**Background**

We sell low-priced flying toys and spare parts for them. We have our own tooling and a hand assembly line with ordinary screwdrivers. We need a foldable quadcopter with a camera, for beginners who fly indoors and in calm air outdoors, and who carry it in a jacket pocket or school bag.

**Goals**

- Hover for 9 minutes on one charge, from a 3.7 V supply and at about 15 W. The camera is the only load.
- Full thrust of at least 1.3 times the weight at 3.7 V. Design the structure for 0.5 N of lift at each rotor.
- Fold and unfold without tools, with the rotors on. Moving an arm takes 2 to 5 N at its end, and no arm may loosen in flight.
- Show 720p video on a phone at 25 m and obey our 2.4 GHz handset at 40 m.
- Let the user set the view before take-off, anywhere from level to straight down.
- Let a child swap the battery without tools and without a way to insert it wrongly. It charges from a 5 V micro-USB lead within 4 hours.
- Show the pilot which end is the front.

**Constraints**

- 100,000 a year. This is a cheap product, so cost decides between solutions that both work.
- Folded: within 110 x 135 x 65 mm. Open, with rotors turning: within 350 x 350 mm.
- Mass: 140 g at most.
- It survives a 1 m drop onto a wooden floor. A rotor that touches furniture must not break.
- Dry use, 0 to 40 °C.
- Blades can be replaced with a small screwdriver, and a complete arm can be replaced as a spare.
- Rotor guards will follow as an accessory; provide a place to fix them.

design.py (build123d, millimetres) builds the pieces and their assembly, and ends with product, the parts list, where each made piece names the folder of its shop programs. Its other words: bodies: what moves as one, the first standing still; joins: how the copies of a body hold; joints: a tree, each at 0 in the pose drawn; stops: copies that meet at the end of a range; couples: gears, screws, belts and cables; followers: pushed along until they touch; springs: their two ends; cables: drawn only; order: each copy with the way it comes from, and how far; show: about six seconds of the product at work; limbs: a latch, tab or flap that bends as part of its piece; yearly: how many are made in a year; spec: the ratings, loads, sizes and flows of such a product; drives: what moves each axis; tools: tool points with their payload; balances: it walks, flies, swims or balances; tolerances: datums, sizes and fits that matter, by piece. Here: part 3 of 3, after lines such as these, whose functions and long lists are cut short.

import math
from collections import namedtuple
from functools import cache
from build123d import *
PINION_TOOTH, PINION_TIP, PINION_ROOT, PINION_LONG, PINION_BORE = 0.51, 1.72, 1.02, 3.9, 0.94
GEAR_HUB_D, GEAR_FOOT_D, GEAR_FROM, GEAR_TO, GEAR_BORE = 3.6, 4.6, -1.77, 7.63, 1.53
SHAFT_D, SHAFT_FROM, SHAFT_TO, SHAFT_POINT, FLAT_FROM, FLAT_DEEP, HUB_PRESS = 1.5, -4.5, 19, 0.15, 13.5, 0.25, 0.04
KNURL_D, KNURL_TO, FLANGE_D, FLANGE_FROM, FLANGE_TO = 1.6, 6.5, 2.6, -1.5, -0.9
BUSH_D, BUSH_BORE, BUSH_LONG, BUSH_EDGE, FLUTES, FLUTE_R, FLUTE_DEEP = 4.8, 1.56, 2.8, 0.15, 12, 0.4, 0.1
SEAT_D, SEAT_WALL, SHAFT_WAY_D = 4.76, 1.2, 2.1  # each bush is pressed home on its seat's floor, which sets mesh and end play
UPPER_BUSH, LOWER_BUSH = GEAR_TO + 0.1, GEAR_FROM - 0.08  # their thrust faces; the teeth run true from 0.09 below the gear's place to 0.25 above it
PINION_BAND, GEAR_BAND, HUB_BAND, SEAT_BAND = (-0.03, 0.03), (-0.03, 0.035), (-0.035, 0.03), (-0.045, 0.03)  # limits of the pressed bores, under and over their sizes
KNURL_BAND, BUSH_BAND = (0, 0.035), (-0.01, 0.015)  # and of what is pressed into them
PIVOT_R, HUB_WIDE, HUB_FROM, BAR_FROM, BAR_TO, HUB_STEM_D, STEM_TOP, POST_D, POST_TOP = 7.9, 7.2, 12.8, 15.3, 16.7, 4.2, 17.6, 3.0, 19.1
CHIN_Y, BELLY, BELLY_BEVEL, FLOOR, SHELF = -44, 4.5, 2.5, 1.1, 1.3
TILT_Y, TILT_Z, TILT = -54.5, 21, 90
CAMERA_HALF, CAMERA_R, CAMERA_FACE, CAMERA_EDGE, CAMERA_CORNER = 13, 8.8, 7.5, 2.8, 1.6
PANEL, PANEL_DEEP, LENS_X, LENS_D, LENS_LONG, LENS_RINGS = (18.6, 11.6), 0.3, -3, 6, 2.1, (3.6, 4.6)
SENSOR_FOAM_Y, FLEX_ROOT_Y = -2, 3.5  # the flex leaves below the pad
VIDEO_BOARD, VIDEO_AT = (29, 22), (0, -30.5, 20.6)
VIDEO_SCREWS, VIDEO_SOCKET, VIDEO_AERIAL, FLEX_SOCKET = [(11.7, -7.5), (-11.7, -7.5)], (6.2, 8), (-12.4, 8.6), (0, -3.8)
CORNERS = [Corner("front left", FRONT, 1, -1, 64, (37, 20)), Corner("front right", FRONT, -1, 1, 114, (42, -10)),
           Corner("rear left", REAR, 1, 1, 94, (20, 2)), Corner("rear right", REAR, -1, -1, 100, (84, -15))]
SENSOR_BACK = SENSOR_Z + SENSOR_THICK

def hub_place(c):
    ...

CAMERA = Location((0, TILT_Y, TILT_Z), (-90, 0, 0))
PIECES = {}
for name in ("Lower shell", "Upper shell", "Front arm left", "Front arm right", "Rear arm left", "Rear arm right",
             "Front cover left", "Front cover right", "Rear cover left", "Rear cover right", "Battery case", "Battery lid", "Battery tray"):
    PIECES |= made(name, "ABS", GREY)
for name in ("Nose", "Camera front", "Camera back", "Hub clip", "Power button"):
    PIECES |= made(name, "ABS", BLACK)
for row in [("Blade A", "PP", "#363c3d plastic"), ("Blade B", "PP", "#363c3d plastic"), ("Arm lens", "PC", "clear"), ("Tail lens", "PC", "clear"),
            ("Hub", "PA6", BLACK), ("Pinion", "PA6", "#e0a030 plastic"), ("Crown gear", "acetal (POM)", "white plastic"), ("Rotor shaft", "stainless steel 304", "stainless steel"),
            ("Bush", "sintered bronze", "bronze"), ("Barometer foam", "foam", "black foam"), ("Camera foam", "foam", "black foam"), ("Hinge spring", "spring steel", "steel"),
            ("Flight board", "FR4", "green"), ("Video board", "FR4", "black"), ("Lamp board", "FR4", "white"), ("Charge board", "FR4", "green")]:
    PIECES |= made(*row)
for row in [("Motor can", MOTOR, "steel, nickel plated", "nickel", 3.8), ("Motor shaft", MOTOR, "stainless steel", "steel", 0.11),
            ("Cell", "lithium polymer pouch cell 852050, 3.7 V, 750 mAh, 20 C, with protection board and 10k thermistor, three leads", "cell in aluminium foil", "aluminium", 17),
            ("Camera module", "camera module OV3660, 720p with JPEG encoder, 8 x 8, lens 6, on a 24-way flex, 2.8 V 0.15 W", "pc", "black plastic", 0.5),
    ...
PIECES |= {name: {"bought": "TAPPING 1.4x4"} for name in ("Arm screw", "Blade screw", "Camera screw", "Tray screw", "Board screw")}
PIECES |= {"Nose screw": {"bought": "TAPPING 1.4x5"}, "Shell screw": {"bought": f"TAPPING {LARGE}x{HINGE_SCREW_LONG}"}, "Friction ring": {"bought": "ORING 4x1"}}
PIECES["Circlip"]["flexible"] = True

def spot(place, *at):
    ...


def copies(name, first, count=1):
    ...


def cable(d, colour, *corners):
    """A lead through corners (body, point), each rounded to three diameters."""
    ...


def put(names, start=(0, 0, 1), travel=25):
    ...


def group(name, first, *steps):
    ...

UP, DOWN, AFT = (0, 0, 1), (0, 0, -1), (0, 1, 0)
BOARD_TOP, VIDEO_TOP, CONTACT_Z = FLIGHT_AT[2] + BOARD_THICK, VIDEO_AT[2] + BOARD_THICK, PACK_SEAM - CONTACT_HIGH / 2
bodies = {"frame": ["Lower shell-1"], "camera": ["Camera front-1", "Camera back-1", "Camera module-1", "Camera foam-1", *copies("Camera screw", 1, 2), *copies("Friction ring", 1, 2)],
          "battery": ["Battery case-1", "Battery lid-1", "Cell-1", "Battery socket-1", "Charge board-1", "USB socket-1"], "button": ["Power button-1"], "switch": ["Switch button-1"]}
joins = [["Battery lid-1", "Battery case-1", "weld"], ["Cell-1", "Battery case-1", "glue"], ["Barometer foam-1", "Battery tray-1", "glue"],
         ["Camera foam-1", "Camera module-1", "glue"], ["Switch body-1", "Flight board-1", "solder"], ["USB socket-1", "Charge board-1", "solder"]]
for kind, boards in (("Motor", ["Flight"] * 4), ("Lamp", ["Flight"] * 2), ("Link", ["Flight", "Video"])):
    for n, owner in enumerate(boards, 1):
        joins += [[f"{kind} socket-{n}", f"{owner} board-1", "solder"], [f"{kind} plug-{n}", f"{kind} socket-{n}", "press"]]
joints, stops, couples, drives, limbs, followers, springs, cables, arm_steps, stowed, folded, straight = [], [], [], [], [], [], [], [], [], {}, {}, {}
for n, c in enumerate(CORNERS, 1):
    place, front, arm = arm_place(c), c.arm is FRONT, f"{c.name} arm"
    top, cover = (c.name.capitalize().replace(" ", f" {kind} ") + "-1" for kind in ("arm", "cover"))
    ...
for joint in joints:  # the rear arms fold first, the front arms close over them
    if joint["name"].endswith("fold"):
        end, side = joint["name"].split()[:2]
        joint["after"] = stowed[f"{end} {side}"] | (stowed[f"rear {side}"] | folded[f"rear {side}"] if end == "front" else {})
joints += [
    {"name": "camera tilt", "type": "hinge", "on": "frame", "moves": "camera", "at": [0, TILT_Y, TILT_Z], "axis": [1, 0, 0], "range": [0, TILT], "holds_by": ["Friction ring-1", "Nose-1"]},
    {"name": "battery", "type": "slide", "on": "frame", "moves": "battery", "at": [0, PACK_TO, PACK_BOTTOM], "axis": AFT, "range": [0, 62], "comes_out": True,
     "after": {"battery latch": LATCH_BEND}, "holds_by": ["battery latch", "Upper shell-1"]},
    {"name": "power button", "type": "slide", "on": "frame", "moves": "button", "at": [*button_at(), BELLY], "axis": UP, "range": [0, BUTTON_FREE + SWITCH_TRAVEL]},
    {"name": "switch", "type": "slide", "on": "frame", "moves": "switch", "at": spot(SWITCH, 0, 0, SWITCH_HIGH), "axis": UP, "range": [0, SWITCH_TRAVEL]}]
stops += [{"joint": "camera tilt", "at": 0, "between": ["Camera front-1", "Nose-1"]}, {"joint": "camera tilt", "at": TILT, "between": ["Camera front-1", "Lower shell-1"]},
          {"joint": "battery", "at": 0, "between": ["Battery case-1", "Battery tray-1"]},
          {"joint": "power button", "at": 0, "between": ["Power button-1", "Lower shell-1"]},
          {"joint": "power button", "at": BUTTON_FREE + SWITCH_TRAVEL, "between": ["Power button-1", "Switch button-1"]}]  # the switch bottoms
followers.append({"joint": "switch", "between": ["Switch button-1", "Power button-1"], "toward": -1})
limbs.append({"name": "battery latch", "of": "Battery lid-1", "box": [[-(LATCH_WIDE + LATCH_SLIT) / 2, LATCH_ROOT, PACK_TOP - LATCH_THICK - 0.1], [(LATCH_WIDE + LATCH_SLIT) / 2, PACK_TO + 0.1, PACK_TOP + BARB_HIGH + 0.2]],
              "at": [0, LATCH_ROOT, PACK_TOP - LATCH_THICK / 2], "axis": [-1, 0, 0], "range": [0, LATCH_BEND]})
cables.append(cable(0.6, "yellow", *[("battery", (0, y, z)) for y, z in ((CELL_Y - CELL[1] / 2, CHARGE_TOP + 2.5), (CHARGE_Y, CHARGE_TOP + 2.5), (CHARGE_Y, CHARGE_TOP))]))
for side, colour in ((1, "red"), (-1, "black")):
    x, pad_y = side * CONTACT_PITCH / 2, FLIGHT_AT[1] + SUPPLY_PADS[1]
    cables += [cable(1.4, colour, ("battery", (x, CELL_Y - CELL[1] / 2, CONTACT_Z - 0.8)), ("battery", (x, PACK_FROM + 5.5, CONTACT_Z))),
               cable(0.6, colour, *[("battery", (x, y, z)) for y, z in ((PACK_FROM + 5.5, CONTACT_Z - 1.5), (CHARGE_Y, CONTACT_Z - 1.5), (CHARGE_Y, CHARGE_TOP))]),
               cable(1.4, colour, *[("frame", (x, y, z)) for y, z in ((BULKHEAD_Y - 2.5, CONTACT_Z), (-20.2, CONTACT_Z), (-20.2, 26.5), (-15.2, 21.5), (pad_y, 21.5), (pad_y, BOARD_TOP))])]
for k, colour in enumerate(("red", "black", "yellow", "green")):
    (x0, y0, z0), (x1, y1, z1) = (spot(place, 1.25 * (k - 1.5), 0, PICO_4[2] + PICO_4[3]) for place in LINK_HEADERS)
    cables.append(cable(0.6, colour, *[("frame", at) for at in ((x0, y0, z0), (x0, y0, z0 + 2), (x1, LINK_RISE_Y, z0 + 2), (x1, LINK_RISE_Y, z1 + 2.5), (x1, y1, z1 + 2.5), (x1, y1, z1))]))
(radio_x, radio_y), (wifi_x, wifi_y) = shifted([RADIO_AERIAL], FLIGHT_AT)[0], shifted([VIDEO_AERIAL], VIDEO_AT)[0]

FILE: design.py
cables += [cable(0.6, "white", ("frame", (radio_x, radio_y, BOARD_TOP)), ("frame", (radio_x, radio_y, 18)), ("frame", (radio_x + 18, radio_y + 17, 18))),
           cable(0.6, "white", ("frame", (wifi_x, wifi_y, VIDEO_TOP)), ("frame", (wifi_x, wifi_y, 38)), ("frame", (wifi_x + 14, wifi_y, 38))),
           cable(0.2, "orange", ("camera", spot(CAMERA, LENS_X, FLEX_ROOT_Y, SENSOR_BACK)), ("camera", spot(CAMERA, 0, FLEX_ROOT_Y - 1, 3)), ("camera", spot(CAMERA, 0, -0.6, CAMERA_R - 1)),
                 ("frame", (0, CHIN_Y - 0.6, TILT_Z + 2)), ("frame", (0, CHIN_Y - 0.6, TILT_Z + 9.5)), ("frame", (0, CHIN_Y + 2.5, TILT_Z + 9.5)),  # this loop pays out as the camera tilts
                 ("frame", (0, CHIN_Y + 2.5, VIDEO_TOP + 1)), ("frame", (0, VIDEO_AT[1] + FLEX_SOCKET[1] - 5.6, VIDEO_TOP + 1)))]

# Motors and lamp boards come with their plugs on: their leads are laid into the open cover from above, and later pressed into the clips. Each arm stands
# on its post by itself, and no lead lies in the way of the upper shell. The leads are in no step
order = [
    *arm_steps,
    group("camera", "Camera front-1", put("Camera module-1", AFT, 12), put("Camera foam-1", AFT, 12), put("Camera back-1", AFT, 12), put(copies("Camera screw", 1, 2), AFT, 14),
          put("Friction ring-1", (1, 0, 0), 4), put("Friction ring-2", (-1, 0, 0), 4)),
    group("switch", ["Switch body-1", "Switch button-1"]),
    group("flight board", "Flight board-1", put("@switch", DOWN, 5), put([*copies("Motor socket", 1, 4), *copies("Lamp socket", 1, 2), "Link socket-1"], UP, 8)),
    group("video board", "Video board-1", put("Link socket-2", UP, 8)),
    group("charge board", "Charge board-1", put("USB socket-1", UP, 5)),
    group("tray", "Battery tray-1", put("Barometer foam-1", DOWN, 6)),
    group("battery", "Battery case-1", put("@charge board", UP, 12), put("Cell-1", UP, 15), put("Battery socket-1", UP, 8), put("Battery lid-1", UP, 8)),
    {"put": ["Lower shell-1"]}, put(["Power button-1", "Tail lens-1"], UP, 40), put("@flight board", UP, 40), put("@video board"), put(copies("Board screw", 1, 6), UP, 32),
    put("@camera", UP, 35), put("Nose-1"), put(copies("Nose screw", 1, 2), DOWN, 18),
    *[put(f"@{c.name} arm", UP, 45) for c in CORNERS], put(copies("Hinge spring", 1, 4), UP, 12),
    put([*copies("Motor plug", 1, 4), *copies("Lamp plug", 1, 2), *copies("Link plug", 1, 2)], UP, 32),
    put("@tray", UP, 30), put(copies("Tray screw", 1, 4)), put("Battery plug-1", UP, 12),
    put("Upper shell-1", UP, 45), put(copies("Shell screw", 1, 4), DOWN, 40), put("@battery", AFT, 65)]

# The press fits of the rotor drive, each on its piece's z axis: diameter, a height within the fit, and limits
PRESS_FITS = {"Pinion": (PINION_BORE, PINION_LONG / 2, PINION_BAND), "Crown gear": (GEAR_BORE, KNURL_TO / 2, GEAR_BAND), "Rotor shaft": (KNURL_D, KNURL_TO / 2, KNURL_BAND),
              "Hub": (SHAFT_D - HUB_PRESS, BAR_FROM, HUB_BAND), "Bush": (BUSH_D, BUSH_LONG / 2, BUSH_BAND)}
for c in CORNERS:
    for kind, z in (("arm", UPPER_BUSH + BUSH_LONG / 2), ("cover", LOWER_BUSH - BUSH_LONG / 2)):
        PRESS_FITS[c.name.capitalize().replace(" ", f" {kind} ")] = SEAT_D, z, SEAT_BAND
tolerances = {name: {"features": [{"at": [0, 0, z], "d": d, "size": list(band)}]} for name, (d, z, band) in PRESS_FITS.items()}

spin = lambda turns: {f"{c.name} rotor": 360 * turns for c in CORNERS}
parked = {name: angle + 1440 * name.endswith("rotor") for pose in stowed.values() for name, angle in pose.items()}
product = {
    "name": "Folding camera quadcopter", "yearly": 100000, "pieces": PIECES, "bodies": bodies, "joins": joins, "joints": joints, "stops": stops,
    "couples": couples, "limbs": limbs, "followers": followers, "springs": springs, "drives": drives, "cables": cables, "order": order, "tolerances": tolerances, "balances": True,
    "tools": [{"on": "Camera front-1", "at": spot(CAMERA, LENS_X, 0, -CAMERA_FACE), "payload_kg": 0}],
    "show": [{"light": True, "move": straight, "seconds": 0.6},
             {"move": spin(2) | {"camera tilt": TILT}, "seconds": 1.2, "steady": True},
             {"move": spin(4) | {"camera tilt": 0}, "seconds": 1.2, "steady": True},
             {"move": parked, "seconds": 0.8},
             {"move": folded["rear left"] | folded["rear right"], "seconds": 1.1},
             {"move": folded["front left"] | folded["front right"], "seconds": 1.1}],
    "spec": {"grams": 112, "volts": 3.7, "watts": 15, "run_hours": 0.15,
             "loads": [{"on": f"Hub-{n}", "newtons": 0.5, "way": list(UP), "at": spot(hub_place(c), 0, 0, BAR_TO)} for n, c in enumerate(CORNERS, 1)]},  # full thrust
}
